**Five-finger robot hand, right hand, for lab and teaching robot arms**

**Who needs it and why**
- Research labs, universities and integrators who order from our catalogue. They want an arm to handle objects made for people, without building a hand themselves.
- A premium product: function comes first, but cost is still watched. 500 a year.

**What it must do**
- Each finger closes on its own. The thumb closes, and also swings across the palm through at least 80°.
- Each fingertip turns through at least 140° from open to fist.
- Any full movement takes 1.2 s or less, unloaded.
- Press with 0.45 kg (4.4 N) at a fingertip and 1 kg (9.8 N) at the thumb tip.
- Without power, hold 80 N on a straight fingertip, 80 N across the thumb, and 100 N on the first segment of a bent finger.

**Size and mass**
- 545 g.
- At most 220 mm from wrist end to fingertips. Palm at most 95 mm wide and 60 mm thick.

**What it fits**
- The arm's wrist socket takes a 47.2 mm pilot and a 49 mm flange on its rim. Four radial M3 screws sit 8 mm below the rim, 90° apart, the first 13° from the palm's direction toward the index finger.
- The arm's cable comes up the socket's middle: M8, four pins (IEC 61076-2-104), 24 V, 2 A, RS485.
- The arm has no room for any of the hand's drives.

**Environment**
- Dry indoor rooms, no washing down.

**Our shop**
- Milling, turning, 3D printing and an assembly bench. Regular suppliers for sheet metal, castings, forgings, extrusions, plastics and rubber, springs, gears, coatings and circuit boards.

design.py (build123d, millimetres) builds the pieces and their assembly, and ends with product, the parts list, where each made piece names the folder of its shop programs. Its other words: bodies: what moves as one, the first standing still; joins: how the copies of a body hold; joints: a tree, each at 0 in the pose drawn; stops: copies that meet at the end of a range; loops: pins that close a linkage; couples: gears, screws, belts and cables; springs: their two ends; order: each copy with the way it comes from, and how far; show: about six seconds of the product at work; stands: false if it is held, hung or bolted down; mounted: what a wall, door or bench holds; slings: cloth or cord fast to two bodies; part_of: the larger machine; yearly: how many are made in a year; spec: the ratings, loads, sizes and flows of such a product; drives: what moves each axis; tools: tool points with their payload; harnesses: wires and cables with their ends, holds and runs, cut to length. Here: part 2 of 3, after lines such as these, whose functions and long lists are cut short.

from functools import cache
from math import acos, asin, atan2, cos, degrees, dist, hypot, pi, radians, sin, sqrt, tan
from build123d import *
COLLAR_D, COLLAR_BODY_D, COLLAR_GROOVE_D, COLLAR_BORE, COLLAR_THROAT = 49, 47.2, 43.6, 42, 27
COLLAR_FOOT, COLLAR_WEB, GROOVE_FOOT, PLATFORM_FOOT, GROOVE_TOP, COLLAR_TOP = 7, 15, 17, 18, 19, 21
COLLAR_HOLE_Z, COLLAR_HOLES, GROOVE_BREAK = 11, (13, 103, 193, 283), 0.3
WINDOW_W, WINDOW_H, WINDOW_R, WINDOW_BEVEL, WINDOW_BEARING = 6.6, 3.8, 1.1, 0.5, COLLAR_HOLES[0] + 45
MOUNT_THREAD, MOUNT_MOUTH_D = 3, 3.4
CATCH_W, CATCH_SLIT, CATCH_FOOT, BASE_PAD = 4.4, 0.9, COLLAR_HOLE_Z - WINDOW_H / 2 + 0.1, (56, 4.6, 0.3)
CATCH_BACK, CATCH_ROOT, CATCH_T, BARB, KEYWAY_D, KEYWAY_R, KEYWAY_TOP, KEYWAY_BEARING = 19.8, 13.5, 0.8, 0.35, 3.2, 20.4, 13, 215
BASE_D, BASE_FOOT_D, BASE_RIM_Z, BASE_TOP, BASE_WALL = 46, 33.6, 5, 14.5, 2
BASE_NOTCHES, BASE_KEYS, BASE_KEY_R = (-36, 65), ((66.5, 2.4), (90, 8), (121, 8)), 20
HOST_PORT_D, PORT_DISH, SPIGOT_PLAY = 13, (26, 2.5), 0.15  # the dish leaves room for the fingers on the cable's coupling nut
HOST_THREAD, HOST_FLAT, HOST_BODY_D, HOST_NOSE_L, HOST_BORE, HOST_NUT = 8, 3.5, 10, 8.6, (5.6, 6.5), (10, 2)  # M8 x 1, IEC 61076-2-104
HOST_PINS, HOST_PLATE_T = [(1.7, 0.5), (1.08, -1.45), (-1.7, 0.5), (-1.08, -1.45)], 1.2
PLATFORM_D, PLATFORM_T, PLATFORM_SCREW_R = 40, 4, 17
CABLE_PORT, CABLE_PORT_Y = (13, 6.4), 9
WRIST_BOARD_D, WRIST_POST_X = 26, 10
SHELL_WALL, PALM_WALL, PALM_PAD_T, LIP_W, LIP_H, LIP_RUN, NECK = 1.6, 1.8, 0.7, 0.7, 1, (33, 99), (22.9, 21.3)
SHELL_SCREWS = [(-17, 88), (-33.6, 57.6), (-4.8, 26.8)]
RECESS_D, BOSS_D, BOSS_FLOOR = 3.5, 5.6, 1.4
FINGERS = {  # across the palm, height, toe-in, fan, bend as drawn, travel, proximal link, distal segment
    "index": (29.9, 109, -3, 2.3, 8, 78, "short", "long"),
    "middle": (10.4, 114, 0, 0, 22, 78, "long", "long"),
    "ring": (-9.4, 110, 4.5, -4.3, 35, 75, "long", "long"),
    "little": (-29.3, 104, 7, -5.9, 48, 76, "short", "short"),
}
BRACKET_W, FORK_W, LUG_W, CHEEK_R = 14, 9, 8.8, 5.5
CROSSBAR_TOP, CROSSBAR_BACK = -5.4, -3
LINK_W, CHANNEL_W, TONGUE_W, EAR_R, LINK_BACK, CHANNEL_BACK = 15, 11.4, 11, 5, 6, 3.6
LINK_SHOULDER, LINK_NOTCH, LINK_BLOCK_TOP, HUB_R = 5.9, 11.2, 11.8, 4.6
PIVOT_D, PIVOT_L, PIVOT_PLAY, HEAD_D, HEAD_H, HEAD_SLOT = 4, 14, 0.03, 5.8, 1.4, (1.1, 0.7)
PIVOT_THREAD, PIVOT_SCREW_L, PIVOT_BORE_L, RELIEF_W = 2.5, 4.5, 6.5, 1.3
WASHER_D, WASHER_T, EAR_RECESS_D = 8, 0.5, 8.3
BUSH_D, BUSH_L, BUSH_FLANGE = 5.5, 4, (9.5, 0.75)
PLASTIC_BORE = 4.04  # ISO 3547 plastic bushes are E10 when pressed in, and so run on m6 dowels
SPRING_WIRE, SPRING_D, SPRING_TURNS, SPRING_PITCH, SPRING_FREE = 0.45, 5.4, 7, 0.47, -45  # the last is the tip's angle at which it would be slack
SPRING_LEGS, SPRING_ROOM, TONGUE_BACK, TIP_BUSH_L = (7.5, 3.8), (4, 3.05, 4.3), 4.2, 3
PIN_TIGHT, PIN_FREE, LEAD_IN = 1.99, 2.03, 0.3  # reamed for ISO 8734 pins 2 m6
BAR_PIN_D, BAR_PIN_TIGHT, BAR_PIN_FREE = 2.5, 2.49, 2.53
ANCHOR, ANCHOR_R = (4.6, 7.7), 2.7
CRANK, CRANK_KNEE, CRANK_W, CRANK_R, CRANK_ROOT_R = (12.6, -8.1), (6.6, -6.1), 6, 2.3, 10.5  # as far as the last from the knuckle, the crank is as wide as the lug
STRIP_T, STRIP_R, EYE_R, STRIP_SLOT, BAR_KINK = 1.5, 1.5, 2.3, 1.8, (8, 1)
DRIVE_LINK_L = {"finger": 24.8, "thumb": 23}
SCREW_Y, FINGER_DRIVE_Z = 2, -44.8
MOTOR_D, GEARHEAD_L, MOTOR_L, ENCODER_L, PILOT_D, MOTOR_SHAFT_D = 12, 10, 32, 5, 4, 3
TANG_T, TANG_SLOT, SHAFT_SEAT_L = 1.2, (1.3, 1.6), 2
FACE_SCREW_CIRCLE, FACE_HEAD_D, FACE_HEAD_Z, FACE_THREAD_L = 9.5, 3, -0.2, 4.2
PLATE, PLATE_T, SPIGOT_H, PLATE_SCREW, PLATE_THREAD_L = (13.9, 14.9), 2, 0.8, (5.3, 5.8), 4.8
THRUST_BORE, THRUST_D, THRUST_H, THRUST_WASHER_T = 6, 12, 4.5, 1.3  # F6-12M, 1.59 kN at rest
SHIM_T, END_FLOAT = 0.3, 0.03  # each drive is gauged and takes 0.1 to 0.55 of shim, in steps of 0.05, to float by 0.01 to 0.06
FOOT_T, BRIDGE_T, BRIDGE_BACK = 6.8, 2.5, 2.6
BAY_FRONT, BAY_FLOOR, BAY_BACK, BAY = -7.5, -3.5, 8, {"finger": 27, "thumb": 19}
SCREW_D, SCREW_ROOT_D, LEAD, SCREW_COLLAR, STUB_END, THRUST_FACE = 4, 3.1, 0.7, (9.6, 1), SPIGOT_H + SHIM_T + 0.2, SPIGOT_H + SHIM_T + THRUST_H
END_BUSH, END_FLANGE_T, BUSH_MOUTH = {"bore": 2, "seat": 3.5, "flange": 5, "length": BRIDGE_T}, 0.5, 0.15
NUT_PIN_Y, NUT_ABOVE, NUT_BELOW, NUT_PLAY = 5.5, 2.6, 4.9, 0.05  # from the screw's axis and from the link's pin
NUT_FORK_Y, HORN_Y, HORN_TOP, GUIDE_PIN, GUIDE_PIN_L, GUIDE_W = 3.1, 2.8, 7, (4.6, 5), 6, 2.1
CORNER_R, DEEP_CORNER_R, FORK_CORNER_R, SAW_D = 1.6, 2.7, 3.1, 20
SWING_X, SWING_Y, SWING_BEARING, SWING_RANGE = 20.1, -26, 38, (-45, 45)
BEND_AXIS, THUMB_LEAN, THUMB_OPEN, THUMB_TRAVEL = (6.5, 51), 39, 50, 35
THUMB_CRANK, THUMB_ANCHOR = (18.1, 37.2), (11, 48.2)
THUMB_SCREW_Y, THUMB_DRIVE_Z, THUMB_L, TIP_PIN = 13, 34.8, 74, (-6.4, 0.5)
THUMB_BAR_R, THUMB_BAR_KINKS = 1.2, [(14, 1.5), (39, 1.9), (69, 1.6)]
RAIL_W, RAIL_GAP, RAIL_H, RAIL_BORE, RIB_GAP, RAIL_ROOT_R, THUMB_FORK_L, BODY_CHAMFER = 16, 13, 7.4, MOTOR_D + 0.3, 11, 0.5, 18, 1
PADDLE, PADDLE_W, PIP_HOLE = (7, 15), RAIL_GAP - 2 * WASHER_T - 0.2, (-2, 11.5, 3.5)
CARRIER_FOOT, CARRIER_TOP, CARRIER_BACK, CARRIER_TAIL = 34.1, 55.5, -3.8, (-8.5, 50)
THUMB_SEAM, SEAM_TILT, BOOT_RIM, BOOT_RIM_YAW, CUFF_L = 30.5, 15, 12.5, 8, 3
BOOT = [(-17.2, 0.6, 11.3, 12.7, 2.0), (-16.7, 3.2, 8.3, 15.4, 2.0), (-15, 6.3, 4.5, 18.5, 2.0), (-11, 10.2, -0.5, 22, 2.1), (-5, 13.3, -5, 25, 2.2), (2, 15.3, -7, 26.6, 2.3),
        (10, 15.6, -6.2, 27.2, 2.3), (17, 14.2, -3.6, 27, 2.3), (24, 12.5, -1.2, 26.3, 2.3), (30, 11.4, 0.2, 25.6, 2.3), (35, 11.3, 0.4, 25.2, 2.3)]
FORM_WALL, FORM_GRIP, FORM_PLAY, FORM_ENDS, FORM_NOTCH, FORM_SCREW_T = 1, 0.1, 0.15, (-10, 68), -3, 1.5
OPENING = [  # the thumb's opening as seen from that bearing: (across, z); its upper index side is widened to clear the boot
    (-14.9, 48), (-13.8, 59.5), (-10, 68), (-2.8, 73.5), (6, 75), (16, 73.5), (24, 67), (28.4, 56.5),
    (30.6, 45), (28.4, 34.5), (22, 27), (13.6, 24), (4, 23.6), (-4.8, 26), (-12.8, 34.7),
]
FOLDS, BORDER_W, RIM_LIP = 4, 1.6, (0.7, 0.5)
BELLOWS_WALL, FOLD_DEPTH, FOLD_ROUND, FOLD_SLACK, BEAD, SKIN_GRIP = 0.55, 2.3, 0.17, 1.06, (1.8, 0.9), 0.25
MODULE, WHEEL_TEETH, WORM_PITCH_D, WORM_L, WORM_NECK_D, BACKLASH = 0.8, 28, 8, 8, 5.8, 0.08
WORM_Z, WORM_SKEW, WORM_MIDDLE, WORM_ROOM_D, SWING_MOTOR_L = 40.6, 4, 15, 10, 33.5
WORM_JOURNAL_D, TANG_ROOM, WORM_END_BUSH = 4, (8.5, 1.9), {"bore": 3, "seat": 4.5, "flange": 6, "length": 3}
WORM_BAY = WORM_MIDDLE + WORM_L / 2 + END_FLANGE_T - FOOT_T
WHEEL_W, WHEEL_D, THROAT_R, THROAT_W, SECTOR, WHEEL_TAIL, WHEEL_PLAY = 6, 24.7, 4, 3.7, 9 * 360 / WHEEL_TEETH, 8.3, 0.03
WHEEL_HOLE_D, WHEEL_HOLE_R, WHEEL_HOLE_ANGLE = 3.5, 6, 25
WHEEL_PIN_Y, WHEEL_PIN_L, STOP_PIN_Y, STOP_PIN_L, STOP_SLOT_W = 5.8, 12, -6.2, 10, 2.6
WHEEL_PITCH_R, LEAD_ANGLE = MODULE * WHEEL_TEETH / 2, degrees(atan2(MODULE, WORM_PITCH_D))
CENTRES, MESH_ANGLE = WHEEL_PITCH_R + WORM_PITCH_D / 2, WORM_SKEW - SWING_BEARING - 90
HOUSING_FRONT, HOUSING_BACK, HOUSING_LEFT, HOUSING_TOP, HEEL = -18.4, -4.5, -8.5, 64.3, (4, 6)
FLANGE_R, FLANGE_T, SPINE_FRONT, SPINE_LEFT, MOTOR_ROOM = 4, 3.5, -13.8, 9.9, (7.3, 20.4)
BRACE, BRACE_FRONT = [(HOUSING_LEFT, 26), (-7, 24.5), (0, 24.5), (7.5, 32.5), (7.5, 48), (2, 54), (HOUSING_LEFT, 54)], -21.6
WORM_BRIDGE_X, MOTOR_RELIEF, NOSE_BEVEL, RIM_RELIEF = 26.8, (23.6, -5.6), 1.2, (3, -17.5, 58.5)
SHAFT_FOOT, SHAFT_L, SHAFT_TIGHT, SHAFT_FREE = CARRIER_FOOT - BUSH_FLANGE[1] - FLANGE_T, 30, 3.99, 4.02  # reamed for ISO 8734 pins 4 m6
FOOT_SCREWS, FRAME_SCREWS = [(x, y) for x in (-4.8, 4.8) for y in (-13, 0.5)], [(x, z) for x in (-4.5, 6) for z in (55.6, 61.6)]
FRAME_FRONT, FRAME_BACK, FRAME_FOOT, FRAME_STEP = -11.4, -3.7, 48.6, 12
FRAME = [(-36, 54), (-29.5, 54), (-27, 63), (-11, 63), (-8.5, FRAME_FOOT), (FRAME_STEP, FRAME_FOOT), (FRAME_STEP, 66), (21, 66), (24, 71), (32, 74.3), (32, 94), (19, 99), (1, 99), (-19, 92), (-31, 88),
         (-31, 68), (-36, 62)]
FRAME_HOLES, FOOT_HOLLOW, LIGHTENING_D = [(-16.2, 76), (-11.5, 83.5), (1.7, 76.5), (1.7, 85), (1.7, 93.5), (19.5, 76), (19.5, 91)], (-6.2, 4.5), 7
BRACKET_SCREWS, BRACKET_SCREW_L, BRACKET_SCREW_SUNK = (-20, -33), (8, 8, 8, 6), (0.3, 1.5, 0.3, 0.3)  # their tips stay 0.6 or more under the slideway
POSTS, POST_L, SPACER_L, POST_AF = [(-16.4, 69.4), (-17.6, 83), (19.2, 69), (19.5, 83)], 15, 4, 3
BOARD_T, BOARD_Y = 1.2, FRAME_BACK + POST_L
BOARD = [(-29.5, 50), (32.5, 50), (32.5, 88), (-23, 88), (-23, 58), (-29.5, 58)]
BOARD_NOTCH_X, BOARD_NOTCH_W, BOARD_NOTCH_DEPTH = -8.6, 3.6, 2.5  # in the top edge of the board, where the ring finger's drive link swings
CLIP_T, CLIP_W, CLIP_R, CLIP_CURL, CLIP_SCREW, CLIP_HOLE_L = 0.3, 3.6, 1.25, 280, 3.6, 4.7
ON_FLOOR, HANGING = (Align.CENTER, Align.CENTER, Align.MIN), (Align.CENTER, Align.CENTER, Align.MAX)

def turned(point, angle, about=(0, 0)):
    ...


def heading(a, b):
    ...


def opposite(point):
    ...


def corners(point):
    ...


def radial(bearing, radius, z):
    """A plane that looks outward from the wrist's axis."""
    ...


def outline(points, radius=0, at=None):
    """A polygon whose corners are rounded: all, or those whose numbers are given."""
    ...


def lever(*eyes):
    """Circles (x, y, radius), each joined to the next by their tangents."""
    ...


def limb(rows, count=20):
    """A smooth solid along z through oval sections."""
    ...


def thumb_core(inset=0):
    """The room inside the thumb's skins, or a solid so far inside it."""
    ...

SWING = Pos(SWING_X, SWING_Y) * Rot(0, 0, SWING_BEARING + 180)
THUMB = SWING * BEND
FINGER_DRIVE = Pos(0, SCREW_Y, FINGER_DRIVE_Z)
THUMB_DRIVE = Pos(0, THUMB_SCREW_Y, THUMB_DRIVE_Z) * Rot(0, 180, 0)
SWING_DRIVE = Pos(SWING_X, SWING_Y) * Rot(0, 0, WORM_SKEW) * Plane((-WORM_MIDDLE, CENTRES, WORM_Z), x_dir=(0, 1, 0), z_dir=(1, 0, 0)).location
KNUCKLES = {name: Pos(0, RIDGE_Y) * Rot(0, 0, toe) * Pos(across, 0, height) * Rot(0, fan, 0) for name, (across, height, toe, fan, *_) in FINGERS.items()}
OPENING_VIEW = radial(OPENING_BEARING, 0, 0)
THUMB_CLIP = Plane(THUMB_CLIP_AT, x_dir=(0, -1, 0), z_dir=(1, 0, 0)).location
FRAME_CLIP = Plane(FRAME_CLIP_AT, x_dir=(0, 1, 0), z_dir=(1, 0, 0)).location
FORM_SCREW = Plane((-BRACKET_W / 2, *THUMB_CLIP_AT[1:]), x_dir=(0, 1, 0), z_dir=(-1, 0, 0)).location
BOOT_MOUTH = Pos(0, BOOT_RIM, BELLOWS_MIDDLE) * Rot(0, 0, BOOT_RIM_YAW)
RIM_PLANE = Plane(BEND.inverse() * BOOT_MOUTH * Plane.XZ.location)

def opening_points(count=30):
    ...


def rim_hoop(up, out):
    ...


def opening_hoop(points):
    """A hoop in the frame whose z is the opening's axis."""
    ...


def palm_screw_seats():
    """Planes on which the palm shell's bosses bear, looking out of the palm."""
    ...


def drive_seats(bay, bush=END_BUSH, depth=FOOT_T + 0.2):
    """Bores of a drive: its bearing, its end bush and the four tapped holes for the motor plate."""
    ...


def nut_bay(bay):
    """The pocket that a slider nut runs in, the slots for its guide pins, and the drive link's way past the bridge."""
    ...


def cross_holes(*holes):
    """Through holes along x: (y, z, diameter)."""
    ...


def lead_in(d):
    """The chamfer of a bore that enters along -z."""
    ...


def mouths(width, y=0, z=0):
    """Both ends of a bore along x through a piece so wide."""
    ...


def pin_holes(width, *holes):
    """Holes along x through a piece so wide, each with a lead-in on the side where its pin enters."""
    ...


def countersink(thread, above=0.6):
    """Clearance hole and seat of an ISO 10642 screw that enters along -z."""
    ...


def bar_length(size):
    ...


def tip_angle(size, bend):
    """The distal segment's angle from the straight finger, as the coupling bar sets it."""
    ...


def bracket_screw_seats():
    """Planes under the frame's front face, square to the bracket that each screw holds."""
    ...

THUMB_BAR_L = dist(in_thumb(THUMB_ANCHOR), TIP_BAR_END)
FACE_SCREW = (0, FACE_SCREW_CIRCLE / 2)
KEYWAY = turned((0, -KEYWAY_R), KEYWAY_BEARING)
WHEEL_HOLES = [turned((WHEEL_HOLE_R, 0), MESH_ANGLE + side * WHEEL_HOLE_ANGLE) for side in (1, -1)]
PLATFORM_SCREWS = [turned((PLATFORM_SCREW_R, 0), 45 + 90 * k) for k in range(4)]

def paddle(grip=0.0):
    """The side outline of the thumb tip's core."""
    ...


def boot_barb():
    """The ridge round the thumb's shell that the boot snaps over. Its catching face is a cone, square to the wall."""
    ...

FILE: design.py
def make_thumb_shell():
    """The hard form under boot and sleeve. It slides on over the tip, bears on the rails and the body, and roofs the bar and the lead."""
    side, back, heads = BRACKET_W / 2 + FORM_PLAY, THUMB_SCREW_Y + BAY_BACK, THUMB_DRIVE_Z + PLATE_T + 2.5
    with BuildPart() as room:
        add(thumb_core(FORM_WALL - FORM_GRIP))
        with Locations(*[(way * (RAIL_GAP / 2 + 4.2), THUMB_SCREW_Y, heads) for way in (1, -1)]):
            Box(8, RAIL_H + 3, 40, align=ON_FLOOR, mode=Mode.SUBTRACT)
        with Locations(*[(way * (side + 5), THUMB_SCREW_Y + RAIL_H / 2 + FORM_WALL, 10) for way in (1, -1)]):
            Box(10, 2 * FORM_WALL, 24, align=ON_FLOOR, mode=Mode.SUBTRACT)
        with Locations(FORM_SCREW):
            Cylinder(BOSS_D / 2, 8, align=ON_FLOOR, mode=Mode.SUBTRACT)
    with BuildPart() as shell:
        add(thumb_core(-FORM_GRIP))
        add(boot_barb())
        for plane in (RIM_PLANE, Plane.XY.offset(FORM_ENDS[1]), -Plane.XY.offset(FORM_ENDS[0])):
            split(bisect_by=plane, keep=Keep.BOTTOM)
        add(room.part, mode=Mode.SUBTRACT)
        with Locations((0, THUMB_SCREW_Y, 0)):
            Box(RAIL_W + 2 * FORM_PLAY, RAIL_H + 2 * FORM_PLAY, 2 * THUMB_L, mode=Mode.SUBTRACT)
        with Locations((0, back, FORM_NOTCH)):
            Box(2 * side, 20, 20, align=HANGING, mode=Mode.SUBTRACT)
        with Locations(FORM_SCREW * Pos(0, 0, 8)):
            CounterBoreHole(0.9, RECESS_D / 2, 8 - FORM_SCREW_T, 8)
    return shell.part


@cache
def boot_hoop(along, out):
    """Points round the thumb's boot, so far from its mouth and so far outside its skin."""
    boot, middle = THUMB * limb(BOOT), Plane(SWING * BOOT_MOUTH * Pos(0, along))
    centre = [sum(column) / len(OPENING) for column in zip(*OPENING)]
    ways = [middle.x_dir * (centre[0] - u) + middle.z_dir * (z - centre[1]) for u, z in opening_points()]
    return [max((p for p, _ in boot.find_intersection_points(Axis(middle.origin, way))), key=way.dot) + way.normalized() * out for way in ways]


def fold_bends(run, rise, depth):
    """A section of the bellows, along its axis and outward: each crest and valley as its centre, its radius (negative on a crest), and the slopes of the flanks before and after it."""
    count, radius = 2 * FOLDS, FOLD_ROUND * run / FOLDS
    bends = [((0, 0), 0)]
    for k in range(1, count + 1):
        r = -radius if k % 2 else radius
        bends.append(((run * k / count, (rise + depth) * k / count - depth * (r > 0) + r), r))
    slopes = [heading(a, b) + degrees(asin((p - q) / dist(a, b))) for (a, p), (b, q) in zip(bends, bends[1:])]
    return [(*bend, before, after) for bend, before, after in zip(bends[1:], slopes, [*slopes[1:], 0])]


def fold_section(run, rise, depth, side=0):
    """Five points to each bend, on the outer face (side 1), the inner one (side -1) or in the middle of the wall."""
    return [turned((0, side * BELLOWS_WALL / 2 - radius), before + (after - before) * k / 4, centre) for centre, radius, before, after in fold_bends(run, rise, depth) for k in range(5)]


@cache
def fold_lines():
    """For each line over the bellows: its plane, its run and rise to the cuff, and folds so deep that it stays slack wherever the thumb goes.

    The folds stand square to the opening's axis, so that the mould's four slides draw out of them. They pack into 4.4, and the shortest span is 7.6.
    """
    starts, ends = rim_hoop(RIM_LIP[1], -BORDER_W), boot_hoop(0.3, 0.45)
    leans = (THUMB_OPEN, THUMB_OPEN - THUMB_TRAVEL)
    moves = [SWING * Rot(0, 0, -swing) * Pos(0, *BEND_AXIS) * Rot(-lean, 0, 0) * THUMB.inverse() for swing in (0, *SWING_RANGE) for lean in leans]
    lines = []
    for k, (start, end) in enumerate(zip(starts, ends)):
        outward = OPENING_VIEW.z_dir.cross(starts[(k + 1) % len(starts)] - starts[k - 1]).normalized()
        rise, length = (end - start).dot(outward), FOLD_SLACK * max(((move * Pos(end)).position - start).length for move in moves)
        run, depth = end - start - outward * rise, FOLD_DEPTH
        for _ in range(6):
            points = [(0, 0), *fold_section(run.length, rise, depth)]
            depth = max(FOLD_DEPTH, depth + (length - sum(map(dist, points, points[1:]))) / (2 * FOLDS))
        lines.append((Plane(start, x_dir=run, z_dir=run.cross(outward)), run.length, rise, depth))
    return lines


def bellows_faces(side):
    """Runs of hoops, straight or smooth, over its outer or inner face. Its rim grips the palm's wall as a grommet does, and its cuff is bonded on the boot."""
    folds = list(zip(*[[plane.from_local_coords(p) for p in ((0, side * BELLOWS_WALL / 2), *fold_section(*sizes, side))] for plane, *sizes in fold_lines()]))
    under, (lip_w, lip_t) = -PALM_WALL, RIM_LIP
    bead, edge = rim_hoop(under - BEAD[1], BEAD[0]), boot_hoop(CUFF_L, -FORM_GRIP)
    if side > 0:
        rim, cuff = [(under, BEAD[0]), (under, FORM_GRIP), (0, FORM_GRIP), (0, lip_w), (lip_t, lip_w)], boot_hoop(CUFF_L, 0.6)
    else:
        rim, cuff = [(under - BEAD[1], -BEAD[1])], boot_hoop(0.6, -FORM_GRIP)
    walls = [run for k in range(0, len(folds) - 1, 5) for run in ((folds[k:k + 2], True), (folds[k + 1:k + 6], False))]
    return [([bead, *(rim_hoop(*at) for at in rim), folds[0]], True), *walls, ([folds[-1], cuff, edge], True)]


def skinned(runs):
    return [face for hoops, ruled in runs for face in Shell.make_loft([opening_hoop(points) for points in hoops], ruled).faces()]


def make_thumb_bellows():
    with BuildPart() as bellows:
        add(Solid(Shell(skinned(bellows_faces(1) + bellows_faces(-1)))))
    return bellows.part


# Wrist and chassis


def collar_profile():
    body, groove, top, bore, seat = COLLAR_BODY_D / 2, COLLAR_GROOVE_D / 2, COLLAR_D / 2, COLLAR_BORE / 2, PLATFORM_D / 2
    outside = [(body - 0.5, COLLAR_FOOT), (body, COLLAR_FOOT + 0.5), (body, GROOVE_FOOT - GROOVE_BREAK), (body - GROOVE_BREAK, GROOVE_FOOT), (groove, GROOVE_FOOT),
               (groove, GROOVE_TOP), (top - GROOVE_BREAK, GROOVE_TOP), (top, GROOVE_TOP + GROOVE_BREAK), (top, COLLAR_TOP - 0.4), (top - 0.4, COLLAR_TOP)]
    inside = [(seat + 0.4, COLLAR_TOP), (seat, COLLAR_TOP - 0.4), (seat, PLATFORM_FOOT), (COLLAR_THROAT / 2, PLATFORM_FOOT),
              (COLLAR_THROAT / 2, COLLAR_WEB), (bore, COLLAR_WEB), (bore, COLLAR_FOOT + 0.4), (bore + 0.4, COLLAR_FOOT)]
    return outside + inside


def make_wrist_collar():
    """The hand's mount: its 47.2 pilot goes into the arm's wrist socket up to the flange, and four M3 screws go through that socket into it."""
    with BuildPart() as collar:
        revolve(Plane.XZ * outline(collar_profile()))
        with Locations(*[radial(bearing, COLLAR_BODY_D / 2, COLLAR_HOLE_Z) for bearing in COLLAR_HOLES]):
            CounterSinkHole(MOUNT_THREAD / 2, MOUNT_MOUTH_D / 2, 5, 90)
        for k in range(4):
            face = radial(WINDOW_BEARING + 90 * k, COLLAR_BODY_D / 2 - WINDOW_BEVEL, COLLAR_HOLE_Z)
            with BuildSketch(face) as window:
                RectangleRounded(WINDOW_W, WINDOW_H, WINDOW_R)
            extrude(amount=-4, mode=Mode.SUBTRACT)
            extrude(window.sketch, 2 * WINDOW_BEVEL, taper=-45, mode=Mode.SUBTRACT)
        with Locations((*KEYWAY, KEYWAY_TOP)):
            Cylinder(KEYWAY_D / 2, COLLAR_WEB, align=HANGING, mode=Mode.SUBTRACT)
        with Locations(*[Pos(x, y, COLLAR_WEB) * Rot(180, 0, 0) for x, y in PLATFORM_SCREWS]):
            add(countersink(2.5), mode=Mode.SUBTRACT)
    return collar.part


def make_wrist_base():
    """A cover that clips into the collar's windows, and one way only because of its rib. Its own axes run through the four catches."""
    foot, rim, spigot = BASE_FOOT_D / 2, BASE_D / 2, COLLAR_BORE / 2 - SPIGOT_PLAY
    port, dish, depth = HOST_PORT_D / 2, PORT_DISH[0] / 2, PORT_DISH[1]
    section = [(port + 0.1, depth), (dish, 0), (foot, 0), (rim - 1.3, BASE_RIM_Z), (rim - 0.05, BASE_RIM_Z), (rim, COLLAR_FOOT), (spigot, COLLAR_FOOT),
               (spigot - 0.08, BASE_TOP - 0.3), (spigot - 0.3, BASE_TOP), (spigot - BASE_WALL + 0.1, BASE_TOP),
               (spigot - BASE_WALL - 0.1, BASE_RIM_Z), (foot - 0.8, BASE_WALL), (dish + 0.3, BASE_WALL), (port, depth + BASE_WALL)]
    back, tip, bay = CATCH_BACK, COLLAR_BORE / 2 + BARB, CATCH_W + 2 * CATCH_SLIT
    catch = [(back, CATCH_FOOT), (tip, CATCH_FOOT), (tip, CATCH_FOOT + 0.4), (back + CATCH_T, CATCH_ROOT), (back, CATCH_ROOT)]
    with BuildPart() as base:
        revolve(Plane.XZ * outline(section))
        with Locations((0, 0, COLLAR_FOOT)), PolarLocations(back, 4):
            Box(3, bay, BASE_TOP, align=(Align.MAX, Align.CENTER, Align.MIN), mode=Mode.SUBTRACT)
            Box(3, bay, CATCH_ROOT - COLLAR_FOOT, align=ON_FLOOR, mode=Mode.SUBTRACT)
        for k in range(4):
            extrude(Rot(0, 0, 90 * k) * (Plane.XZ * outline(catch)), CATCH_W / 2, both=True)
        with Locations((*turned(KEYWAY, -WINDOW_BEARING), COLLAR_FOOT)):
            Cone(KEYWAY_D / 2 - SPIGOT_PLAY, KEYWAY_D / 2 - 2 * SPIGOT_PLAY, KEYWAY_TOP - COLLAR_FOOT - 0.5, align=ON_FLOOR)
        for bearing, width in BASE_KEYS:
            span = degrees(width / BASE_KEY_R)
            key = outline([(foot - 0.5, 0), (BASE_KEY_R - 0.1, 0), (BASE_KEY_R, BASE_RIM_Z - 1)])
            revolve(Rot(0, 0, bearing - WINDOW_BEARING - 90 - span / 2) * (Plane.XZ * key), revolution_arc=span)
        with Locations(radial(BASE_PAD[0] - WINDOW_BEARING, rim, (BASE_RIM_Z + COLLAR_FOOT) / 2)):
            Box(BASE_PAD[1], COLLAR_FOOT - BASE_RIM_Z, 2 * BASE_PAD[2])
        with Locations(*[radial(bearing - WINDOW_BEARING, rim, BASE_RIM_Z + 1) for bearing in BASE_NOTCHES]):
            Box(2.4, 3, 2.2, mode=Mode.SUBTRACT)
        with Locations(radial(17 - WINDOW_BEARING, foot, 0)):
            Box(1.8, 1.4, 3, mode=Mode.SUBTRACT)
    return base.part


def make_wrist_platform():
    """A disc in the collar's seat, with a channel that locates the swing housing."""
    with BuildPart() as platform:
        Cylinder(PLATFORM_D / 2 - 0.03, PLATFORM_T, align=ON_FLOOR)
        chamfer(platform.edges().filter_by(GeomType.CIRCLE).sort_by(Axis.Z)[0], 0.4)
        with Locations((0, (HOUSING_FRONT + HEEL[0]) / 2, COLLAR_TOP - PLATFORM_FOOT)):
            Box(PLATFORM_D, HEEL[0] - HOUSING_FRONT + 0.1, 2, align=ON_FLOOR, mode=Mode.SUBTRACT)
        with BuildSketch():
            with Locations((0, CABLE_PORT_Y)):
                SlotOverall(*CABLE_PORT)
            with Locations(*PLATFORM_SCREWS):
                Circle(1.25)
            with Locations(*opposite((WRIST_POST_X, 0))):
                Circle(1)
        extrude(amount=PLATFORM_T, mode=Mode.SUBTRACT)
        with Locations(*[Pos(x, y) * Rot(180, 0, 0) for x, y in FOOT_SCREWS]):
            add(countersink(2.5), mode=Mode.SUBTRACT)
    return platform.part


def stop_arc():
    """Start, middle and end of the stop pin's way over the thumb's swing."""
    return [turned((0, STOP_PIN_Y), SWING_BEARING + 180 - swing, (SWING_X, SWING_Y)) for swing in (SWING_RANGE[0], 0, SWING_RANGE[1])]


def make_swing_housing():
    """The column between platform and frame: it holds the worm and both ends of the thumb's shaft. A brace spans the motor's room, and a heel widens the foot."""
    axis, low, top, edge, right = (SWING_X, SWING_Y), SHAFT_FOOT, SHAFT_FOOT + SHAFT_L, SWING_X + FLANGE_R, -HOUSING_LEFT
    side = [(HOUSING_LEFT, COLLAR_TOP), (right, COLLAR_TOP), (right, COLLAR_TOP + 3), (SWING_X - FLANGE_R, low), (edge, low), (edge, low + FLANGE_T), (WORM_BRIDGE_X, WORM_Z - 3),
            (WORM_BRIDGE_X, WORM_Z + 3), (edge, FRAME_FOOT + 0.5), (edge, top), (SPINE_LEFT, top), (right, HOUSING_TOP), (HOUSING_LEFT, HOUSING_TOP)]
    carrier_room = [(SPINE_LEFT, low + FLANGE_T), (30, low + FLANGE_T), (30, top - FLANGE_T), (SPINE_LEFT, top - FLANGE_T)]
    lower = outline([(edge, SWING_Y), (edge, HOUSING_FRONT), (SWING_X - FLANGE_R, HOUSING_FRONT), (SWING_X - FLANGE_R, SWING_Y)])
    upper = outline([(edge, SWING_Y), (edge, HOUSING_FRONT), (SPINE_LEFT - 0.5, HOUSING_FRONT), (SPINE_LEFT - 0.5, SWING_Y - 1.8), turned((FLANGE_R, 0), 255, axis)], 2, (3,))
    with BuildPart() as housing:
        extrude(Plane.XZ.offset(-HOUSING_BACK) * outline(side, DEEP_CORNER_R, (2, 5, 8, 10)), HOUSING_BACK - HOUSING_FRONT)
        extrude(Plane.XZ.offset(-HOUSING_FRONT) * outline(BRACE), HOUSING_FRONT - BRACE_FRONT)
        with Locations((0, HEEL[0], COLLAR_TOP)):
            Box(2 * right, HEEL[0] - HOUSING_BACK, HEEL[1], align=(Align.CENTER, Align.MAX, Align.MIN))
        extrude(Plane.XZ.offset(-SPINE_FRONT) * outline(carrier_room, DEEP_CORNER_R, (0, 3)), 10, mode=Mode.SUBTRACT)
        for z, root in ((low, lower), (top - FLANGE_T, upper)):
            with BuildSketch(Plane.XY.offset(z)):
                add(root)
                with Locations(axis):
                    Circle(FLANGE_R)
            extrude(amount=FLANGE_T)
        for z, d in ((low + FLANGE_T, SHAFT_TIGHT), (top, SHAFT_FREE)):
            with Locations((*axis, z)):
                Cylinder(d / 2, FLANGE_T, align=HANGING, mode=Mode.SUBTRACT)
        add(Pos(*axis, top) * lead_in(SHAFT_FREE), mode=Mode.SUBTRACT)
        with Locations((SWING_X, SWING_Y - FLANGE_R, low)):  # a bevel, for the stretched bellows
            Box(2 * FLANGE_R, NOSE_BEVEL * sqrt(2), NOSE_BEVEL * sqrt(2), rotation=(45, 0, 0), mode=Mode.SUBTRACT)
        with BuildSketch(Plane.XY.offset(top)):
            with BuildLine(mode=Mode.PRIVATE):
                arc = ThreePointArc(*stop_arc())
            SlotArc(arc, STOP_SLOT_W)
        extrude(amount=-FLANGE_T, mode=Mode.SUBTRACT)
        with BuildSketch(Plane(SWING_DRIVE * Plane.YZ.offset(-MOTOR_ROOM[0]).location)):
            RectangleRounded(MOTOR_ROOM[1], 30, DEEP_CORNER_R, align=(Align.CENTER, Align.MAX))
        extrude(amount=20, mode=Mode.SUBTRACT)
        with Locations(SWING_DRIVE):
            add(drive_seats(WORM_BAY, WORM_END_BUSH, THRUST_FACE + SHIM_T), mode=Mode.SUBTRACT)
            Cylinder(WORM_ROOM_D / 2, FOOT_T + WORM_BAY, align=ON_FLOOR, mode=Mode.SUBTRACT)
        with Locations(*[(x, y, COLLAR_TOP) for x, y in FOOT_SCREWS]):
            Cylinder(1.25, 6.8, align=ON_FLOOR, mode=Mode.SUBTRACT)
        with Locations((0, FOOT_HOLLOW[0], COLLAR_TOP)):
            Cylinder(LIGHTENING_D / 2, FOOT_HOLLOW[1], align=ON_FLOOR, mode=Mode.SUBTRACT)
        with BuildSketch(Plane.XZ):
            with Locations(*FRAME_SCREWS):
                Circle(1.25)
        extrude(amount=20, mode=Mode.SUBTRACT)
        with Locations((0, FRAME_FRONT, FRAME_FOOT)):
            Box(60, 10, 20, align=(Align.CENTER, Align.MIN, Align.MIN), mode=Mode.SUBTRACT)
        with Locations((*MOTOR_RELIEF, WORM_Z)):  # room for the index finger's motor
            Box(5, 5, 20, align=(Align.MIN, Align.MIN, Align.CENTER), mode=Mode.SUBTRACT)
        with BuildSketch(Plane(RIM_RELIEF, x_dir=(1, 0, 0), z_dir=(0, -1, 0))):  # room for the rim of the bellows
            RectangleRounded(20, 10, DEEP_CORNER_R, align=(Align.MAX, Align.MIN))
        extrude(amount=2, mode=Mode.SUBTRACT)
        with Locations(palm_screw_seats()[-1]):
            Cylinder(0.8, 5, align=HANGING, mode=Mode.SUBTRACT)
    return housing.part


def make_palm_frame():
    """A plate with four channels that set the fingers' fan and the arch of the palm."""
    with BuildPart() as frame:
        extrude(Plane.XZ.offset(-FRAME_BACK) * outline(FRAME, 3.2), FRAME_BACK - FRAME_FRONT)
        with Locations(*[knuckle * Pos(0, -CHEEK_R, -35) for knuckle in KNUCKLES.values()]):
            Box(BRACKET_W + 0.1, 12, 70, align=(Align.CENTER, Align.MIN, Align.CENTER), mode=Mode.SUBTRACT)
        with Locations(*bracket_screw_seats()):
            add(countersink(2, max(BRACKET_SCREW_SUNK) + 0.3), mode=Mode.SUBTRACT)
        with BuildSketch(Plane.XZ):
            for places, d in ((POSTS, 2), (SHELL_SCREWS[:2], 1.6), (FRAME_SCREWS, 2.7), (FRAME_HOLES, LIGHTENING_D)):
                with Locations(*places):
                    Circle(d / 2)
        extrude(amount=20, mode=Mode.SUBTRACT)
        with BuildSketch(Plane.XZ):
            with Locations(*FRAME_SCREWS):
                Circle(2.5)
        extrude(amount=-FRAME_FRONT - 2.5, mode=Mode.SUBTRACT)
        with Locations(FRAME_CLIP):
            Cylinder(0.8, CLIP_HOLE_L, align=HANGING, mode=Mode.SUBTRACT)
    return frame.part


def make_main_board():
    top = BOARD[2][1]
    floor = top - BOARD_NOTCH_DEPTH
    notch = [(BOARD_NOTCH_X + side * BOARD_NOTCH_W / 2, z) for side, z in ((1, top), (1, floor), (-1, floor), (-1, top))]
    with BuildPart() as board:
        extrude(outline([(-x, z) for x, z in (*BOARD[:3], *notch, *BOARD[3:])], 1), BOARD_T)
        with Locations(*[(-x, z) for x, z in POSTS]):
            Hole(1.1)
    return board.part


def make_wrist_board():
    with BuildPart() as board:
        Cylinder(WRIST_BOARD_D / 2, BOARD_T, align=ON_FLOOR)
        with Locations(*opposite((WRIST_POST_X, 0))):
            Hole(1.1)
    return board.part

def host_section(play=0.0):
    """The threaded nose of the host's socket, with the flat that keeps it from turning."""
    with BuildSketch() as section:
        Circle(HOST_THREAD / 2 + play)
        split(bisect_by=Plane.XZ.offset(-HOST_FLAT - play))
    return section.sketch


def make_socket_plate():
    """It takes the pull and twist of the arm's cable from the socket to the platform, past the board."""
    with BuildPart() as plate:
        with BuildSketch():
            add(lever((-WRIST_POST_X, 0, 2.6), (0, 0, HOST_BODY_D / 2 + 2), (WRIST_POST_X, 0, 2.6)))
            add(host_section(0.1), mode=Mode.SUBTRACT)
            with Locations(*opposite((WRIST_POST_X, 0))):
                Circle(1.2, mode=Mode.SUBTRACT)
        extrude(amount=HOST_PLATE_T)
    return plate.part


def make_cable_clip():
    """A tab with a screw hole at the origin, and a curl that grips the thumb's lead."""
    with BuildPart() as clip:
        with BuildSketch():
            Circle(CLIP_W / 2)
            Rectangle(CLIP_SCREW, CLIP_W, align=(Align.MIN, Align.CENTER))
            Circle(0.85, mode=Mode.SUBTRACT)
        extrude(amount=CLIP_T)
        revolve(clip.faces().sort_by(Axis.X)[-1], Axis((CLIP_SCREW, 0, CLIP_T + CLIP_R), (0, -1, 0)), CLIP_CURL)
    return clip.part


# Drives and linkages


def pivot_seat():
    """The pivot's bore through a fork, with a recess for each washer."""
    with BuildPart() as seat:
        add(cross_holes((0, 0, PIVOT_D)))
        with Locations(*mouths(PIVOT_L - 2 * WASHER_T)):
            Cylinder(EAR_RECESS_D / 2, 2 * WASHER_T, align=ON_FLOOR)
            add(lead_in(PIVOT_D))
    return seat.part


def make_knuckle_bracket():
    back, bridge = SCREW_Y + BAY_BACK, FINGER_DRIVE_Z + FOOT_T + BAY["finger"] + BRIDGE_T
    with BuildPart() as bracket:
        with BuildSketch(Plane.YZ):
            add(lever((0, 0, CHEEK_R), (*ANCHOR, ANCHOR_R)))
            add(outline([(-CHEEK_R, 0), (-CHEEK_R, FINGER_DRIVE_Z), (back, FINGER_DRIVE_Z), (back, -7), turned((ANCHOR_R, 0), 10, ANCHOR)]))
            with Locations((-CHEEK_R - 2.2, bridge - 2.6)):
                Circle(3.3, mode=Mode.SUBTRACT)
        extrude(amount=BRACKET_W / 2, both=True)
        with Locations((0, 0, CROSSBAR_TOP)):
            Box(FORK_W, 30, 20, align=ON_FLOOR, mode=Mode.SUBTRACT)
        with BuildSketch(Plane.XY.offset(bridge)):  # way of the crank
            with Locations((0, CROSSBAR_BACK + 10)):
                RectangleRounded(FORK_W, 20, FORK_CORNER_R)
        extrude(amount=CROSSBAR_TOP - bridge, mode=Mode.SUBTRACT)
        add(FINGER_DRIVE * nut_bay(BAY["finger"]), mode=Mode.SUBTRACT)
        add(pivot_seat(), mode=Mode.SUBTRACT)
        add(pin_holes(BRACKET_W, (*ANCHOR, BAR_PIN_TIGHT)), mode=Mode.SUBTRACT)
        with BuildSketch(Plane.XZ):
            with Locations(*[(0, z) for z in BRACKET_SCREWS]):
                Circle(1)
        extrude(amount=CHEEK_R, mode=Mode.SUBTRACT)
    return bracket.part


def journal_profile(bay, radius, bush):
    """The end of a lead screw or worm that runs in an end bush, from a shoulder of that radius, as (radius, z)."""
    journal, shoulder, end = bush["bore"] / 2 - 0.02, FOOT_T + bay - END_FLANGE_T - END_FLOAT, FOOT_T + bay + bush["length"] - 0.1
    return [(radius, shoulder - 0.3), (radius - 0.3, shoulder), (journal, shoulder), (journal, end - 0.2), (journal - 0.2, end), (0, end)]


def screw_profile(bay):
    stub, collar, start = (THRUST_BORE + 0.01) / 2, SCREW_COLLAR[0] / 2, THRUST_FACE + SCREW_COLLAR[1]
    return [(0, STUB_END), (stub - 0.3, STUB_END), (stub, STUB_END + 0.3), (stub, THRUST_FACE), (collar, THRUST_FACE), (collar, start),
            (SCREW_ROOT_D / 2, start), (SCREW_ROOT_D / 2, start + RELIEF_W), (SCREW_D / 2, start + RELIEF_W), *journal_profile(bay, SCREW_D / 2, END_BUSH)]


def worm_profile():
    """The journal at the motor, its shoulder, the neck, the worm's blank and the far journal."""
    journal, neck, tip, start = WORM_JOURNAL_D / 2 - 0.02, WORM_NECK_D / 2, WORM_PITCH_D / 2 + MODULE, WORM_MIDDLE - WORM_L / 2
    return [(0, STUB_END), (journal - 0.3, STUB_END), (journal, STUB_END + 0.3), (journal, THRUST_FACE), (neck, THRUST_FACE), (neck, start), (tip, start),
            *journal_profile(WORM_BAY, tip, WORM_END_BUSH)]


def lead_screw(bay):
    """Its stub is centred on the gearhead's shaft, whose tang drives it."""
    with BuildPart() as screw:
        revolve(Plane.XZ * outline(screw_profile(bay)))
        with Locations((0, 0, STUB_END)):
            Cylinder(MOTOR_SHAFT_D / 2, SHAFT_SEAT_L, align=ON_FLOOR, mode=Mode.SUBTRACT)
            Box(TANG_SLOT[0], THRUST_D, SHAFT_SEAT_L + TANG_SLOT[1], align=ON_FLOOR, mode=Mode.SUBTRACT)
        add(Pos(0, 0, STUB_END) * Rot(180, 0, 0) * lead_in(MOTOR_SHAFT_D), mode=Mode.SUBTRACT)
    return screw.part


def make_finger_screw():
    return lead_screw(BAY["finger"])


def make_thumb_screw():
    return lead_screw(BAY["thumb"])


def make_worm():
    lead, pitch_r = pi * MODULE, WORM_PITCH_D / 2
    gap = [(pitch_r + h, side * (lead / 4 + h * tan(radians(20)))) for h, side in ((-1.25 * MODULE, -1), (1.3 * MODULE, -1), (1.3 * MODULE, 1), (-1.25 * MODULE, 1))]
    turn = Solid.sweep((Plane.XZ * outline(gap)).face(), Edge.make_helix(lead, lead, pitch_r), is_frenet=True)
    with BuildPart() as worm:
        revolve(Plane.XZ * outline(worm_profile()))
        with Locations((0, 0, STUB_END)):
            Box(TANG_SLOT[0], THRUST_D, TANG_SLOT[1], align=ON_FLOOR, mode=Mode.SUBTRACT)
        for k in range(-2, 3):
            add(Pos(0, 0, WORM_MIDDLE + (k - 0.5) * lead) * turn, mode=Mode.SUBTRACT)
    return worm.part


def tooth_gap():
    """One gap of the wheel, on the x axis: it curves round the worm, narrows toward both faces, and leans by the lead angle."""
    with BuildPart() as gap:
        for z in (k * (WHEEL_W / 4 + 0.05) for k in range(-2, 3)):
            wrap = min(abs(z), THROAT_W / 2)
            shift = WORM_PITCH_D / 2 - sqrt(WORM_PITCH_D**2 / 4 - wrap**2)
            root, base = CENTRES - sqrt((WORM_PITCH_D / 2 + 1.25 * MODULE) ** 2 - wrap**2), WHEEL_PITCH_R * cos(radians(20))
            involute = lambda r: tan(acos(base / max(r, base))) - acos(base / max(r, base))
            at_pitch = (pi * MODULE / 4 - shift * tan(radians(20)) + BACKLASH / 2) / WHEEL_PITCH_R
            radii, lean = [root + (WHEEL_D / 2 + 0.2 - root) * k / 3 for k in range(4)], z * tan(radians(LEAD_ANGLE)) / WHEEL_PITCH_R
            with BuildSketch(Plane.XY.offset(z)):
                with BuildLine():
                    a, b = (Spline(*[turned((r, 0), degrees(lean + side * (at_pitch + involute(r) - involute(WHEEL_PITCH_R)))) for r in radii]) for side in (1, -1))
                    Line(a @ 0, b @ 0)
                    Line(a @ 1, b @ 1)
                make_face()
        loft()
    return gap.part


def make_worm_wheel():
    """A throated sector on the swing shaft. Its tail lies flush in the carrier's slot and is pinned there.

    80 N across the open thumb is 560 N at the mesh: 165 MPa at the roots of the two teeth that bear it, 330 if one bore it alone.
    """
    pitch, edges = 360 / WHEEL_TEETH, [MESH_ANGLE + k * SECTOR / 2 for k in (-1, 0, 1)]
    with BuildPart() as wheel:
        with BuildSketch():
            Circle(WHEEL_D / 2)
            tail = [(LUG_W / 2, WHEEL_TAIL), (-LUG_W / 2, WHEEL_TAIL), (-LUG_W / 2, 1.5)]
            add(outline([*(turned((reach, 0), angle) for reach, angle in zip((CENTRES, 3 * CENTRES, CENTRES), edges)), (LUG_W / 2, -7.3), *tail], DEEP_CORNER_R, (3, 6)), mode=Mode.INTERSECT)
            add(Pos(0, WHEEL_TAIL) * Rectangle(WHEEL_D, 6, mode=Mode.PRIVATE) - Circle(WHEEL_TAIL - 0.05, mode=Mode.PRIVATE), mode=Mode.SUBTRACT)  # the tail is round
        extrude(amount=WHEEL_W / 2, both=True)
        Torus(WHEEL_PITCH_R + MODULE + THROAT_R, THROAT_R, mode=Mode.SUBTRACT)
        with PolarLocations(0, round(SECTOR / pitch) + 1, edges[0], SECTOR + pitch):
            add(tooth_gap(), mode=Mode.SUBTRACT)
        for y, d, turn in ((0, PIVOT_D + WHEEL_PLAY, 0), (WHEEL_PIN_Y, BAR_PIN_TIGHT, 180)):
            with Locations(Pos(0, y) * Rot(turn, 0, 0) * Pos(0, 0, WHEEL_W / 2)):
                CounterSinkHole(d / 2, d / 2 + LEAD_IN, counter_sink_angle=90)
        with Locations(*WHEEL_HOLES):
            Hole(WHEEL_HOLE_D / 2)
    return wheel.part


def make_slider_nut():
    """Its heel and the guide pins in its two horns keep the link's offset from bending the screw."""
    front, back = BAY_FLOOR + NUT_PLAY, NUT_PIN_Y + CRANK_R
    with BuildPart() as nut:
        for top, reach in ((NUT_ABOVE, front), (HORN_TOP, HORN_Y)):
            with BuildSketch(Plane.XZ.offset(-back)):
                with Locations((0, (top - NUT_BELOW) / 2)):
                    RectangleRounded(FORK_W - 2 * NUT_PLAY, top + NUT_BELOW, CORNER_R + 0.1)
            extrude(amount=back - reach)
        with Locations((0, NUT_FORK_Y, -NUT_BELOW), (0, HORN_Y, NUT_ABOVE)):
            Box(STRIP_SLOT, 10, 20, align=(Align.CENTER, Align.MIN, Align.MIN), mode=Mode.SUBTRACT)
        Hole(SCREW_D / 2)
        add(pin_holes(FORK_W - 2 * NUT_PLAY, (NUT_PIN_Y, 0, PIN_TIGHT), (*GUIDE_PIN, PIN_TIGHT)), mode=Mode.SUBTRACT)
        add(mouths(FORK_W - 2 * NUT_PLAY, *GUIDE_PIN)[1] * lead_in(PIN_TIGHT), mode=Mode.SUBTRACT)
    return nut.part


def end_bush_profile(bush):
    bore, seat, flange, length = bush["bore"] / 2, bush["seat"] / 2 + 0.01, bush["flange"] / 2, bush["length"]
    return [(bore + BUSH_MOUTH, -END_FLANGE_T), (flange, -END_FLANGE_T), (flange, 0), (seat, 0), (seat, length - 0.2), (seat - 0.2, length),
            (bore, length), (bore, BUSH_MOUTH - END_FLANGE_T)]


def end_bush(sizes):
    with BuildPart() as bush:
        revolve(Plane.XZ * outline(end_bush_profile(sizes)))
    return bush.part


def make_end_bush():
    return end_bush(END_BUSH)


def make_worm_end_bush():
    return end_bush(WORM_END_BUSH)


def make_worm_bush():
    """It slides in a seat like that of a thrust bearing, and is bored out round the worm's slot."""
    with BuildPart() as bush:
        Cylinder(THRUST_D / 2 - 0.02, THRUST_H, align=ON_FLOOR)
        Hole(WORM_JOURNAL_D / 2)
        chamfer(bush.edges().group_by(Axis.Z)[-1], BUSH_MOUTH)
        Cylinder(TANG_ROOM[0] / 2, TANG_ROOM[1], align=ON_FLOOR, mode=Mode.SUBTRACT)
    return bush.part


def make_motor_plate():
    """It carries a motor. Its spigot centres it in the bearing's seat and backs the bearing."""
    with BuildPart() as plate:
        with BuildSketch():
            RectangleRounded(*PLATE, CORNER_R)
            with Locations(*corners(PLATE_SCREW)):
                Circle(0.85, mode=Mode.SUBTRACT)
        extrude(amount=-PLATE_T)
        Cylinder(THRUST_D / 2 - 0.02, SPIGOT_H, align=ON_FLOOR)
        Hole(PILOT_D / 2)
        with Locations(*[(x, y, FACE_HEAD_Z) for x, y in opposite(FACE_SCREW)]):
            CounterSinkHole(0.85, FACE_HEAD_D / 2, counter_sink_angle=90)
            Cylinder(FACE_HEAD_D / 2 + 0.1, PLATE_T + SPIGOT_H, align=ON_FLOOR, mode=Mode.SUBTRACT)
    return plate.part


def make_thumb_shank():
    """The thumb's motor plate, with two rails that run to the tip's pivot. They are bored to the motor's shape, which leaves a rib along each edge."""
    reach = THUMB_L - THUMB_DRIVE_Z
    with BuildPart() as shank:
        with BuildSketch(Plane.YZ):
            Rectangle(RAIL_H, reach, align=(Align.CENTER, Align.MAX))
            with Locations((0, -reach)):
                Circle(RAIL_H / 2)
        extrude(amount=RAIL_W / 2, both=True)
        with BuildSketch(Plane.XZ):
            Rectangle(RAIL_GAP, 2 * PLATE_T)
            with Locations((0, -PLATE_T)):
                RectangleRounded(RIB_GAP, reach, RAIL_ROOT_R, align=(Align.CENTER, Align.MAX))
            with Locations((0, -PLATE_T - MOTOR_L)):
                Rectangle(RAIL_GAP, reach, align=(Align.CENTER, Align.MAX))
        extrude(amount=RAIL_H, both=True, mode=Mode.SUBTRACT)
        bore = [(0, -PLATE_T), (RAIL_BORE / 2, -PLATE_T), (RAIL_BORE / 2, -reach), (0, -reach)]
        revolve(Plane.XZ * outline(bore, RAIL_ROOT_R, (1,)), mode=Mode.SUBTRACT)
        add(make_motor_plate())
        add(pin_holes(RAIL_W, (0, -reach, SHAFT_TIGHT)), mode=Mode.SUBTRACT)
    return shank.part


def strip(length, bore, *kinks, half=STRIP_R):
    """A flat link along x with an eye at each end."""
    with BuildPart() as link:
        with BuildSketch():
            add(lever(*[(*p, half) for p in ((0, 0), *kinks, (length, 0))]))
            with Locations((0, 0), (length, 0)):
                Circle(EYE_R)
        extrude(amount=STRIP_T / 2, both=True)
        with Locations((0, 0, STRIP_T / 2), (length, 0, STRIP_T / 2)):
            CounterSinkHole(bore / 2, bore / 2 + LEAD_IN, counter_sink_angle=90)
    return link.part


def make_drive_link():
    return strip(DRIVE_LINK_L["finger"], PIN_FREE)


def make_thumb_drive_link():
    return strip(DRIVE_LINK_L["thumb"], PIN_FREE)


def make_coupling_bar_long():
    return strip(bar_length("long"), BAR_PIN_FREE, (bar_length("long") - BAR_KINK[0], BAR_KINK[1]))


def make_coupling_bar_short():
    return strip(bar_length("short"), BAR_PIN_FREE, (bar_length("short") - BAR_KINK[0], BAR_KINK[1]))


def make_thumb_bar():
    return strip(THUMB_BAR_L, PIN_FREE, *THUMB_BAR_KINKS, half=THUMB_BAR_R)


def spring_wrap(finger):
    """The angles round its pivot, from the back of the fingertip, at which a spring's coil starts and ends, and how far it is wound up from slack."""
    *_, bend, _, size, _ = FINGERS[finger]
    curl = tip_angle(size, bend) - bend
    lower, upper = (degrees(atan2(seat - (SPRING_D + SPRING_WIRE) / 2, leg)) for seat, leg in zip((CHANNEL_BACK, SPRING_ROOM[1]), SPRING_LEGS))
    return lower - curl, 360 * SPRING_TURNS - upper, curl - SPRING_FREE


def spring_wire(finger):
    """The middle of the wire: a leg on the link's channel, the coil, and a leg on the distal core."""
    start, end, _ = spring_wrap(finger)
    height = SPRING_PITCH * (end - start) / 360
    coil = Rot(0, 0, start) * Edge.make_helix(SPRING_PITCH, height, SPRING_D / 2, (0, 0, -height / 2))
    lower, upper = (Vector(turned((0, leg), angle)) for leg, angle in zip(SPRING_LEGS, (start, end)))
    return [Edge.make_line(coil @ 0 - lower, coil @ 0), coil, Edge.make_line(coil @ 1, coil @ 1 + upper)]


def opening_spring(finger):
    """One spring serves all fingers. Its 4 to 9.5 N mm press every pin, the nut and the screw toward the side that bears the grip"""
    path = Wire(spring_wire(finger))
    with BuildPart() as spring:
        with BuildSketch(Plane(path @ 0, z_dir=path % 0)):
            Circle(SPRING_WIRE / 2)
        sweep(path=path, is_frenet=True)
    return spring.part


def carrier_ends(y=0):
    """Places on the carrier's top and underside, looking outward."""
    return [Pos(0, y, CARRIER_TOP), Pos(0, y, CARRIER_FOOT) * Rot(180, 0, 0)]


def carrier_saw():
    """The two ends of the slitting saw's path through the carrier."""
    return [turned((SAW_D / 2 - 3.4, 0), 35, pin) for pin in (THUMB_ANCHOR, THUMB_CRANK)]


def make_thumb_carrier():
    (tail, tail_foot), slot = CARRIER_TAIL, WHEEL_W + 0.1
    side = [(CARRIER_BACK, tail_foot), (CARRIER_BACK, CARRIER_FOOT), (12, CARRIER_FOOT), turned((2.6, 0), -85, THUMB_CRANK), (BEND_AXIS[0], CARRIER_TOP),
            (tail - 1, CARRIER_TOP), (tail - 1, tail_foot)]
    with BuildPart() as carrier:
        with BuildSketch(Plane.YZ):
            add(lever((*BEND_AXIS, HUB_R), (*THUMB_CRANK, 2.6)))
            add(outline(side, CORNER_R, (0,)))
            with Locations((0, WORM_Z)):
                RectangleRounded(2 * (WHEEL_TAIL + CORNER_R), slot, CORNER_R, mode=Mode.SUBTRACT)
        extrude(amount=LUG_W / 2, both=True)
        with BuildSketch():  # the tail is round
            with Locations((0, tail + LUG_W / 2)):
                Rectangle(2 * LUG_W, LUG_W, align=(Align.CENTER, Align.MAX))
                Circle(LUG_W / 2, mode=Mode.SUBTRACT)
        extrude(amount=CARRIER_TOP, mode=Mode.SUBTRACT)
        extrude(Plane.YZ * lever(*[(*p, SAW_D / 2) for p in carrier_saw()]), STRIP_SLOT / 2, both=True, mode=Mode.SUBTRACT)
        add(cross_holes((*BEND_AXIS, BUSH_D)), mode=Mode.SUBTRACT)
        add(pin_holes(LUG_W, (*THUMB_CRANK, PIN_TIGHT), (*THUMB_ANCHOR, PIN_TIGHT)), mode=Mode.SUBTRACT)
        Cylinder(BUSH_D / 2, CARRIER_TOP, align=ON_FLOOR, mode=Mode.SUBTRACT)
        with Locations(*mouths(LUG_W, *BEND_AXIS), *carrier_ends()):
            add(lead_in(BUSH_D), mode=Mode.SUBTRACT)
        with Locations(carrier_ends(STOP_PIN_Y)[0], carrier_ends(WHEEL_PIN_Y)[1]):
            CounterSinkHole(BAR_PIN_TIGHT / 2, BAR_PIN_TIGHT / 2 + LEAD_IN, WHEEL_PIN_L + 0.8, 90)
    return carrier.part


def make_thumb_body():
    front, back = THUMB_SCREW_Y + BAY_FRONT, THUMB_SCREW_Y + BAY_BACK
    bridge = THUMB_DRIVE_Z - FOOT_T - BAY["thumb"] - BRIDGE_T
    with BuildPart() as body:
        with BuildSketch(Plane.YZ):
            Circle(HUB_R)
            add(outline([turned((HUB_R, 0), 148), turned((HUB_R, 0), -58), (back, bridge - 1.5), (back, THUMB_DRIVE_Z), (front, THUMB_DRIVE_Z), (front, 17.5)], 5, (5,)))
        extrude(amount=BRACKET_W / 2, both=True)
        with Locations(*[(way * BRACKET_W / 2, back, 0) for way in (1, -1)]):  # chamfers, for the shell
            Box(BODY_CHAMFER * sqrt(2), BODY_CHAMFER * sqrt(2), 2 * THUMB_L, rotation=(0, 0, 45), mode=Mode.SUBTRACT)
        with Locations((0, 0, bridge)):
            Box(FORK_W, 50, 20, align=HANGING, mode=Mode.SUBTRACT)
        with BuildSketch(Plane.XY.offset(bridge)):  # way of the bar
            with Locations((0, front - 8)):
                RectangleRounded(FORK_W, 20, FORK_CORNER_R)
        extrude(amount=THUMB_FORK_L - bridge, mode=Mode.SUBTRACT)
        add(THUMB_DRIVE * nut_bay(BAY["thumb"]), mode=Mode.SUBTRACT)
        add(pivot_seat(), mode=Mode.SUBTRACT)
        with Locations(THUMB_CLIP, FORM_SCREW):
            Cylinder(0.8, CLIP_HOLE_L, align=HANGING, mode=Mode.SUBTRACT)
    return body.part


def tip_saw():
    return TIP_PIN[0] + 2.7 - SAW_D / 2, TIP_PIN[1] - 1.5


def make_thumb_tip_core():
    with BuildPart() as core:
        extrude(Plane.YZ * paddle(), PADDLE_W / 2, both=True)
        extrude(Plane.YZ * lever((0, 0, 3), (*TIP_PIN, CRANK_R)), CRANK_W / 2, both=True)
        with BuildSketch(Plane.YZ):
            with Locations(tip_saw()):
                Circle(SAW_D / 2)
        extrude(amount=STRIP_SLOT / 2, both=True, mode=Mode.SUBTRACT)
        add(cross_holes((0, 0, BUSH_D), PIP_HOLE), mode=Mode.SUBTRACT)
        add(pin_holes(CRANK_W, (*TIP_PIN, PIN_TIGHT)), mode=Mode.SUBTRACT)
        with Locations(*mouths(PADDLE_W)):
            add(lead_in(BUSH_D), mode=Mode.SUBTRACT)
    return core.part


def headed(shank):
    """A turned pin under a slotted head, whose underside is at z = 0."""
    with BuildPart() as pin:
        revolve(Plane.XZ * outline([*shank, (HEAD_D / 2, 0), (HEAD_D / 2, HEAD_H - 0.4), (HEAD_D / 2 - 0.4, HEAD_H), (0, HEAD_H)]))
        with Locations((0, 0, HEAD_H)):
            Box(HEAD_SLOT[0], HEAD_D, HEAD_SLOT[1], align=HANGING, mode=Mode.SUBTRACT)
    return pin.part


def make_pivot_pin():
    shank, bore, floor = (PIVOT_D - PIVOT_PLAY) / 2, PIVOT_THREAD / 2, PIVOT_BORE_L - PIVOT_L
    return headed([(0, floor), (bore, floor), (bore, -PIVOT_L), (shank - 0.2, -PIVOT_L), (shank, 0.3 - PIVOT_L), (shank, 0)])


def make_pivot_screw():
    thread = PIVOT_THREAD / 2
    return headed([(0, -PIVOT_SCREW_L), (thread - 0.3, -PIVOT_SCREW_L), (thread, 0.3 - PIVOT_SCREW_L), (thread, -RELIEF_W), (thread - 0.3, -RELIEF_W), (thread - 0.3, 0)])


# Bought parts


def gear_motor_case(length):
    """Planetary head, coreless motor and encoder cap, hanging from the front face."""
    with BuildPart() as motor:
        Cylinder(MOTOR_D / 2, length, align=HANGING)
        chamfer(motor.edges().filter_by(GeomType.CIRCLE), 0.5)
        with Locations((0, 0, -GEARHEAD_L), (0, 0, ENCODER_L - length)):
            Torus(MOTOR_D / 2, 0.25, mode=Mode.SUBTRACT)
        Cylinder(PILOT_D / 2 - 0.02, 1, align=ON_FLOOR)
        with Locations((0, 0, 1)):
            Cylinder(MOTOR_SHAFT_D / 2 + 0.02, 6, align=HANGING, mode=Mode.SUBTRACT)
        with Locations(*opposite(FACE_SCREW)):
            Cylinder(0.8, FACE_THREAD_L, align=HANGING, mode=Mode.SUBTRACT)
    return motor.part


def motor_shaft(shoulder):
    """Round as far as the shoulder, then a tang."""
    with BuildPart() as shaft:
        with Locations((0, 0, -5)):
            Cylinder(MOTOR_SHAFT_D / 2 - 0.01, 5 + shoulder + TANG_SLOT[1], align=ON_FLOOR)
        with Locations(*[(way * (TANG_T / 2 + 1), 0, shoulder) for way in (1, -1)]):
            Box(2, 4, 4, align=ON_FLOOR, mode=Mode.SUBTRACT)
    return shaft.part


def ring(bore, outside, height):
    with BuildPart() as part:
        Cylinder(outside / 2, height, align=ON_FLOOR)
        Hole(bore / 2)
    return part.part


def make_thrust_race():
    """The housing washer with its caged balls."""
    with BuildPart() as race:
        add(ring(THRUST_BORE + 0.2, THRUST_D, THRUST_WASHER_T))
        with Locations((0, 0, THRUST_H / 2 - 0.25)):
            add(ring(THRUST_BORE + 0.3, THRUST_D - 0.3, 0.5))
        with Locations((0, 0, THRUST_H - THRUST_WASHER_T - 1)), PolarLocations((THRUST_BORE + THRUST_D) / 4, 9):
            Sphere(1)
    return race.part


def make_flanged_bush():
    """The underside of its flange is at z = 0."""
    with BuildPart() as bush:
        Cylinder(BUSH_D / 2, BUSH_L - BUSH_FLANGE[1], align=HANGING)
        Cylinder(BUSH_FLANGE[0] / 2, BUSH_FLANGE[1], align=ON_FLOOR)
        Hole(PLASTIC_BORE / 2)
    return bush.part


def make_host_socket():
    end = SPACER_L + HOST_NOSE_L
    with BuildPart() as socket:
        Cylinder(HOST_BODY_D / 2, SPACER_L, align=ON_FLOOR)
        extrude(host_section(), end)
        with Locations((0, 0, end)):
            Hole(HOST_BORE[0] / 2, HOST_BORE[1])
        with Locations(*[(x, y, end - 1) for x, y in HOST_PINS]):
            Cylinder(0.5, HOST_BORE[1], align=HANGING)
    return socket.part


def make_socket_nut():
    with BuildPart() as nut:
        with BuildSketch():
            RegularPolygon(HOST_NUT[0] / 2, 6, major_radius=False, rotation=30)
            Circle(HOST_THREAD / 2, mode=Mode.SUBTRACT)
        extrude(amount=HOST_NUT[1])
    return nut.part


def socket_screw(d, length, head, sunk=False):
    """A screw with a hexagon socket in a cap head (diameter, height) or a countersunk head."""
    r, tip = d / 2, 0.12 * d
    crown = [(r, r - head[0] / 2), (head[0] / 2, 0)] if sunk else [(r, 0), (head[0] / 2, 0), (head[0] / 2, head[1])]
    with BuildPart() as screw:
        revolve(Plane.XZ * outline([(0, -length), (r - tip, -length), (r, tip - length), *crown, (0, crown[-1][1])]))
        with BuildSketch(Plane.XY.offset(crown[-1][1])):
            RegularPolygon((0.6 * d if sunk else max(1.5, d - 0.5)) / 2, 6, major_radius=False)
        extrude(amount=-d / 2, mode=Mode.SUBTRACT)
    return screw.part


def dowel(d, length, over=0.002):
    """A dowel is drawn in the middle of its m6 band, which lies so large a part over its size."""
    with BuildPart() as pin:
        Cylinder(d * (1 + over) / 2, length, align=ON_FLOOR)
        chamfer(pin.edges().filter_by(GeomType.CIRCLE), d / 10)
    return pin.part


def standoff(length):
    with BuildPart() as post:
        with BuildSketch():
            RegularPolygon(POST_AF / 2, 6, major_radius=False, rotation=30)
        extrude(amount=length)
        Cylinder(1, 4, align=HANGING)
        with Locations((0, 0, length)):
            Cylinder(1, 3.4, align=HANGING, mode=Mode.SUBTRACT)
    return post.part


# Where each copy sits, what it moves with, and when it goes in

places, bodies, joins, joints, loops, couples, stops, springs, drives, tools = {}, {"palm": []}, [], [], [], [], [], [], [], []
ALONG_X = Rot(0, 90, 0)
X, Y, Z, NOT_X, NOT_Y, NOT_Z = (1, 0, 0), (0, 1, 0), (0, 0, 1), (-1, 0, 0), (0, -1, 0), (0, 0, -1)


def spot(frame, *point):
    return [round(v, 4) for v in (frame * Pos(*point)).position]


def way(frame, direction):
    return [round(v, 6) for v in (frame * Pos(*direction)).position - frame.position]
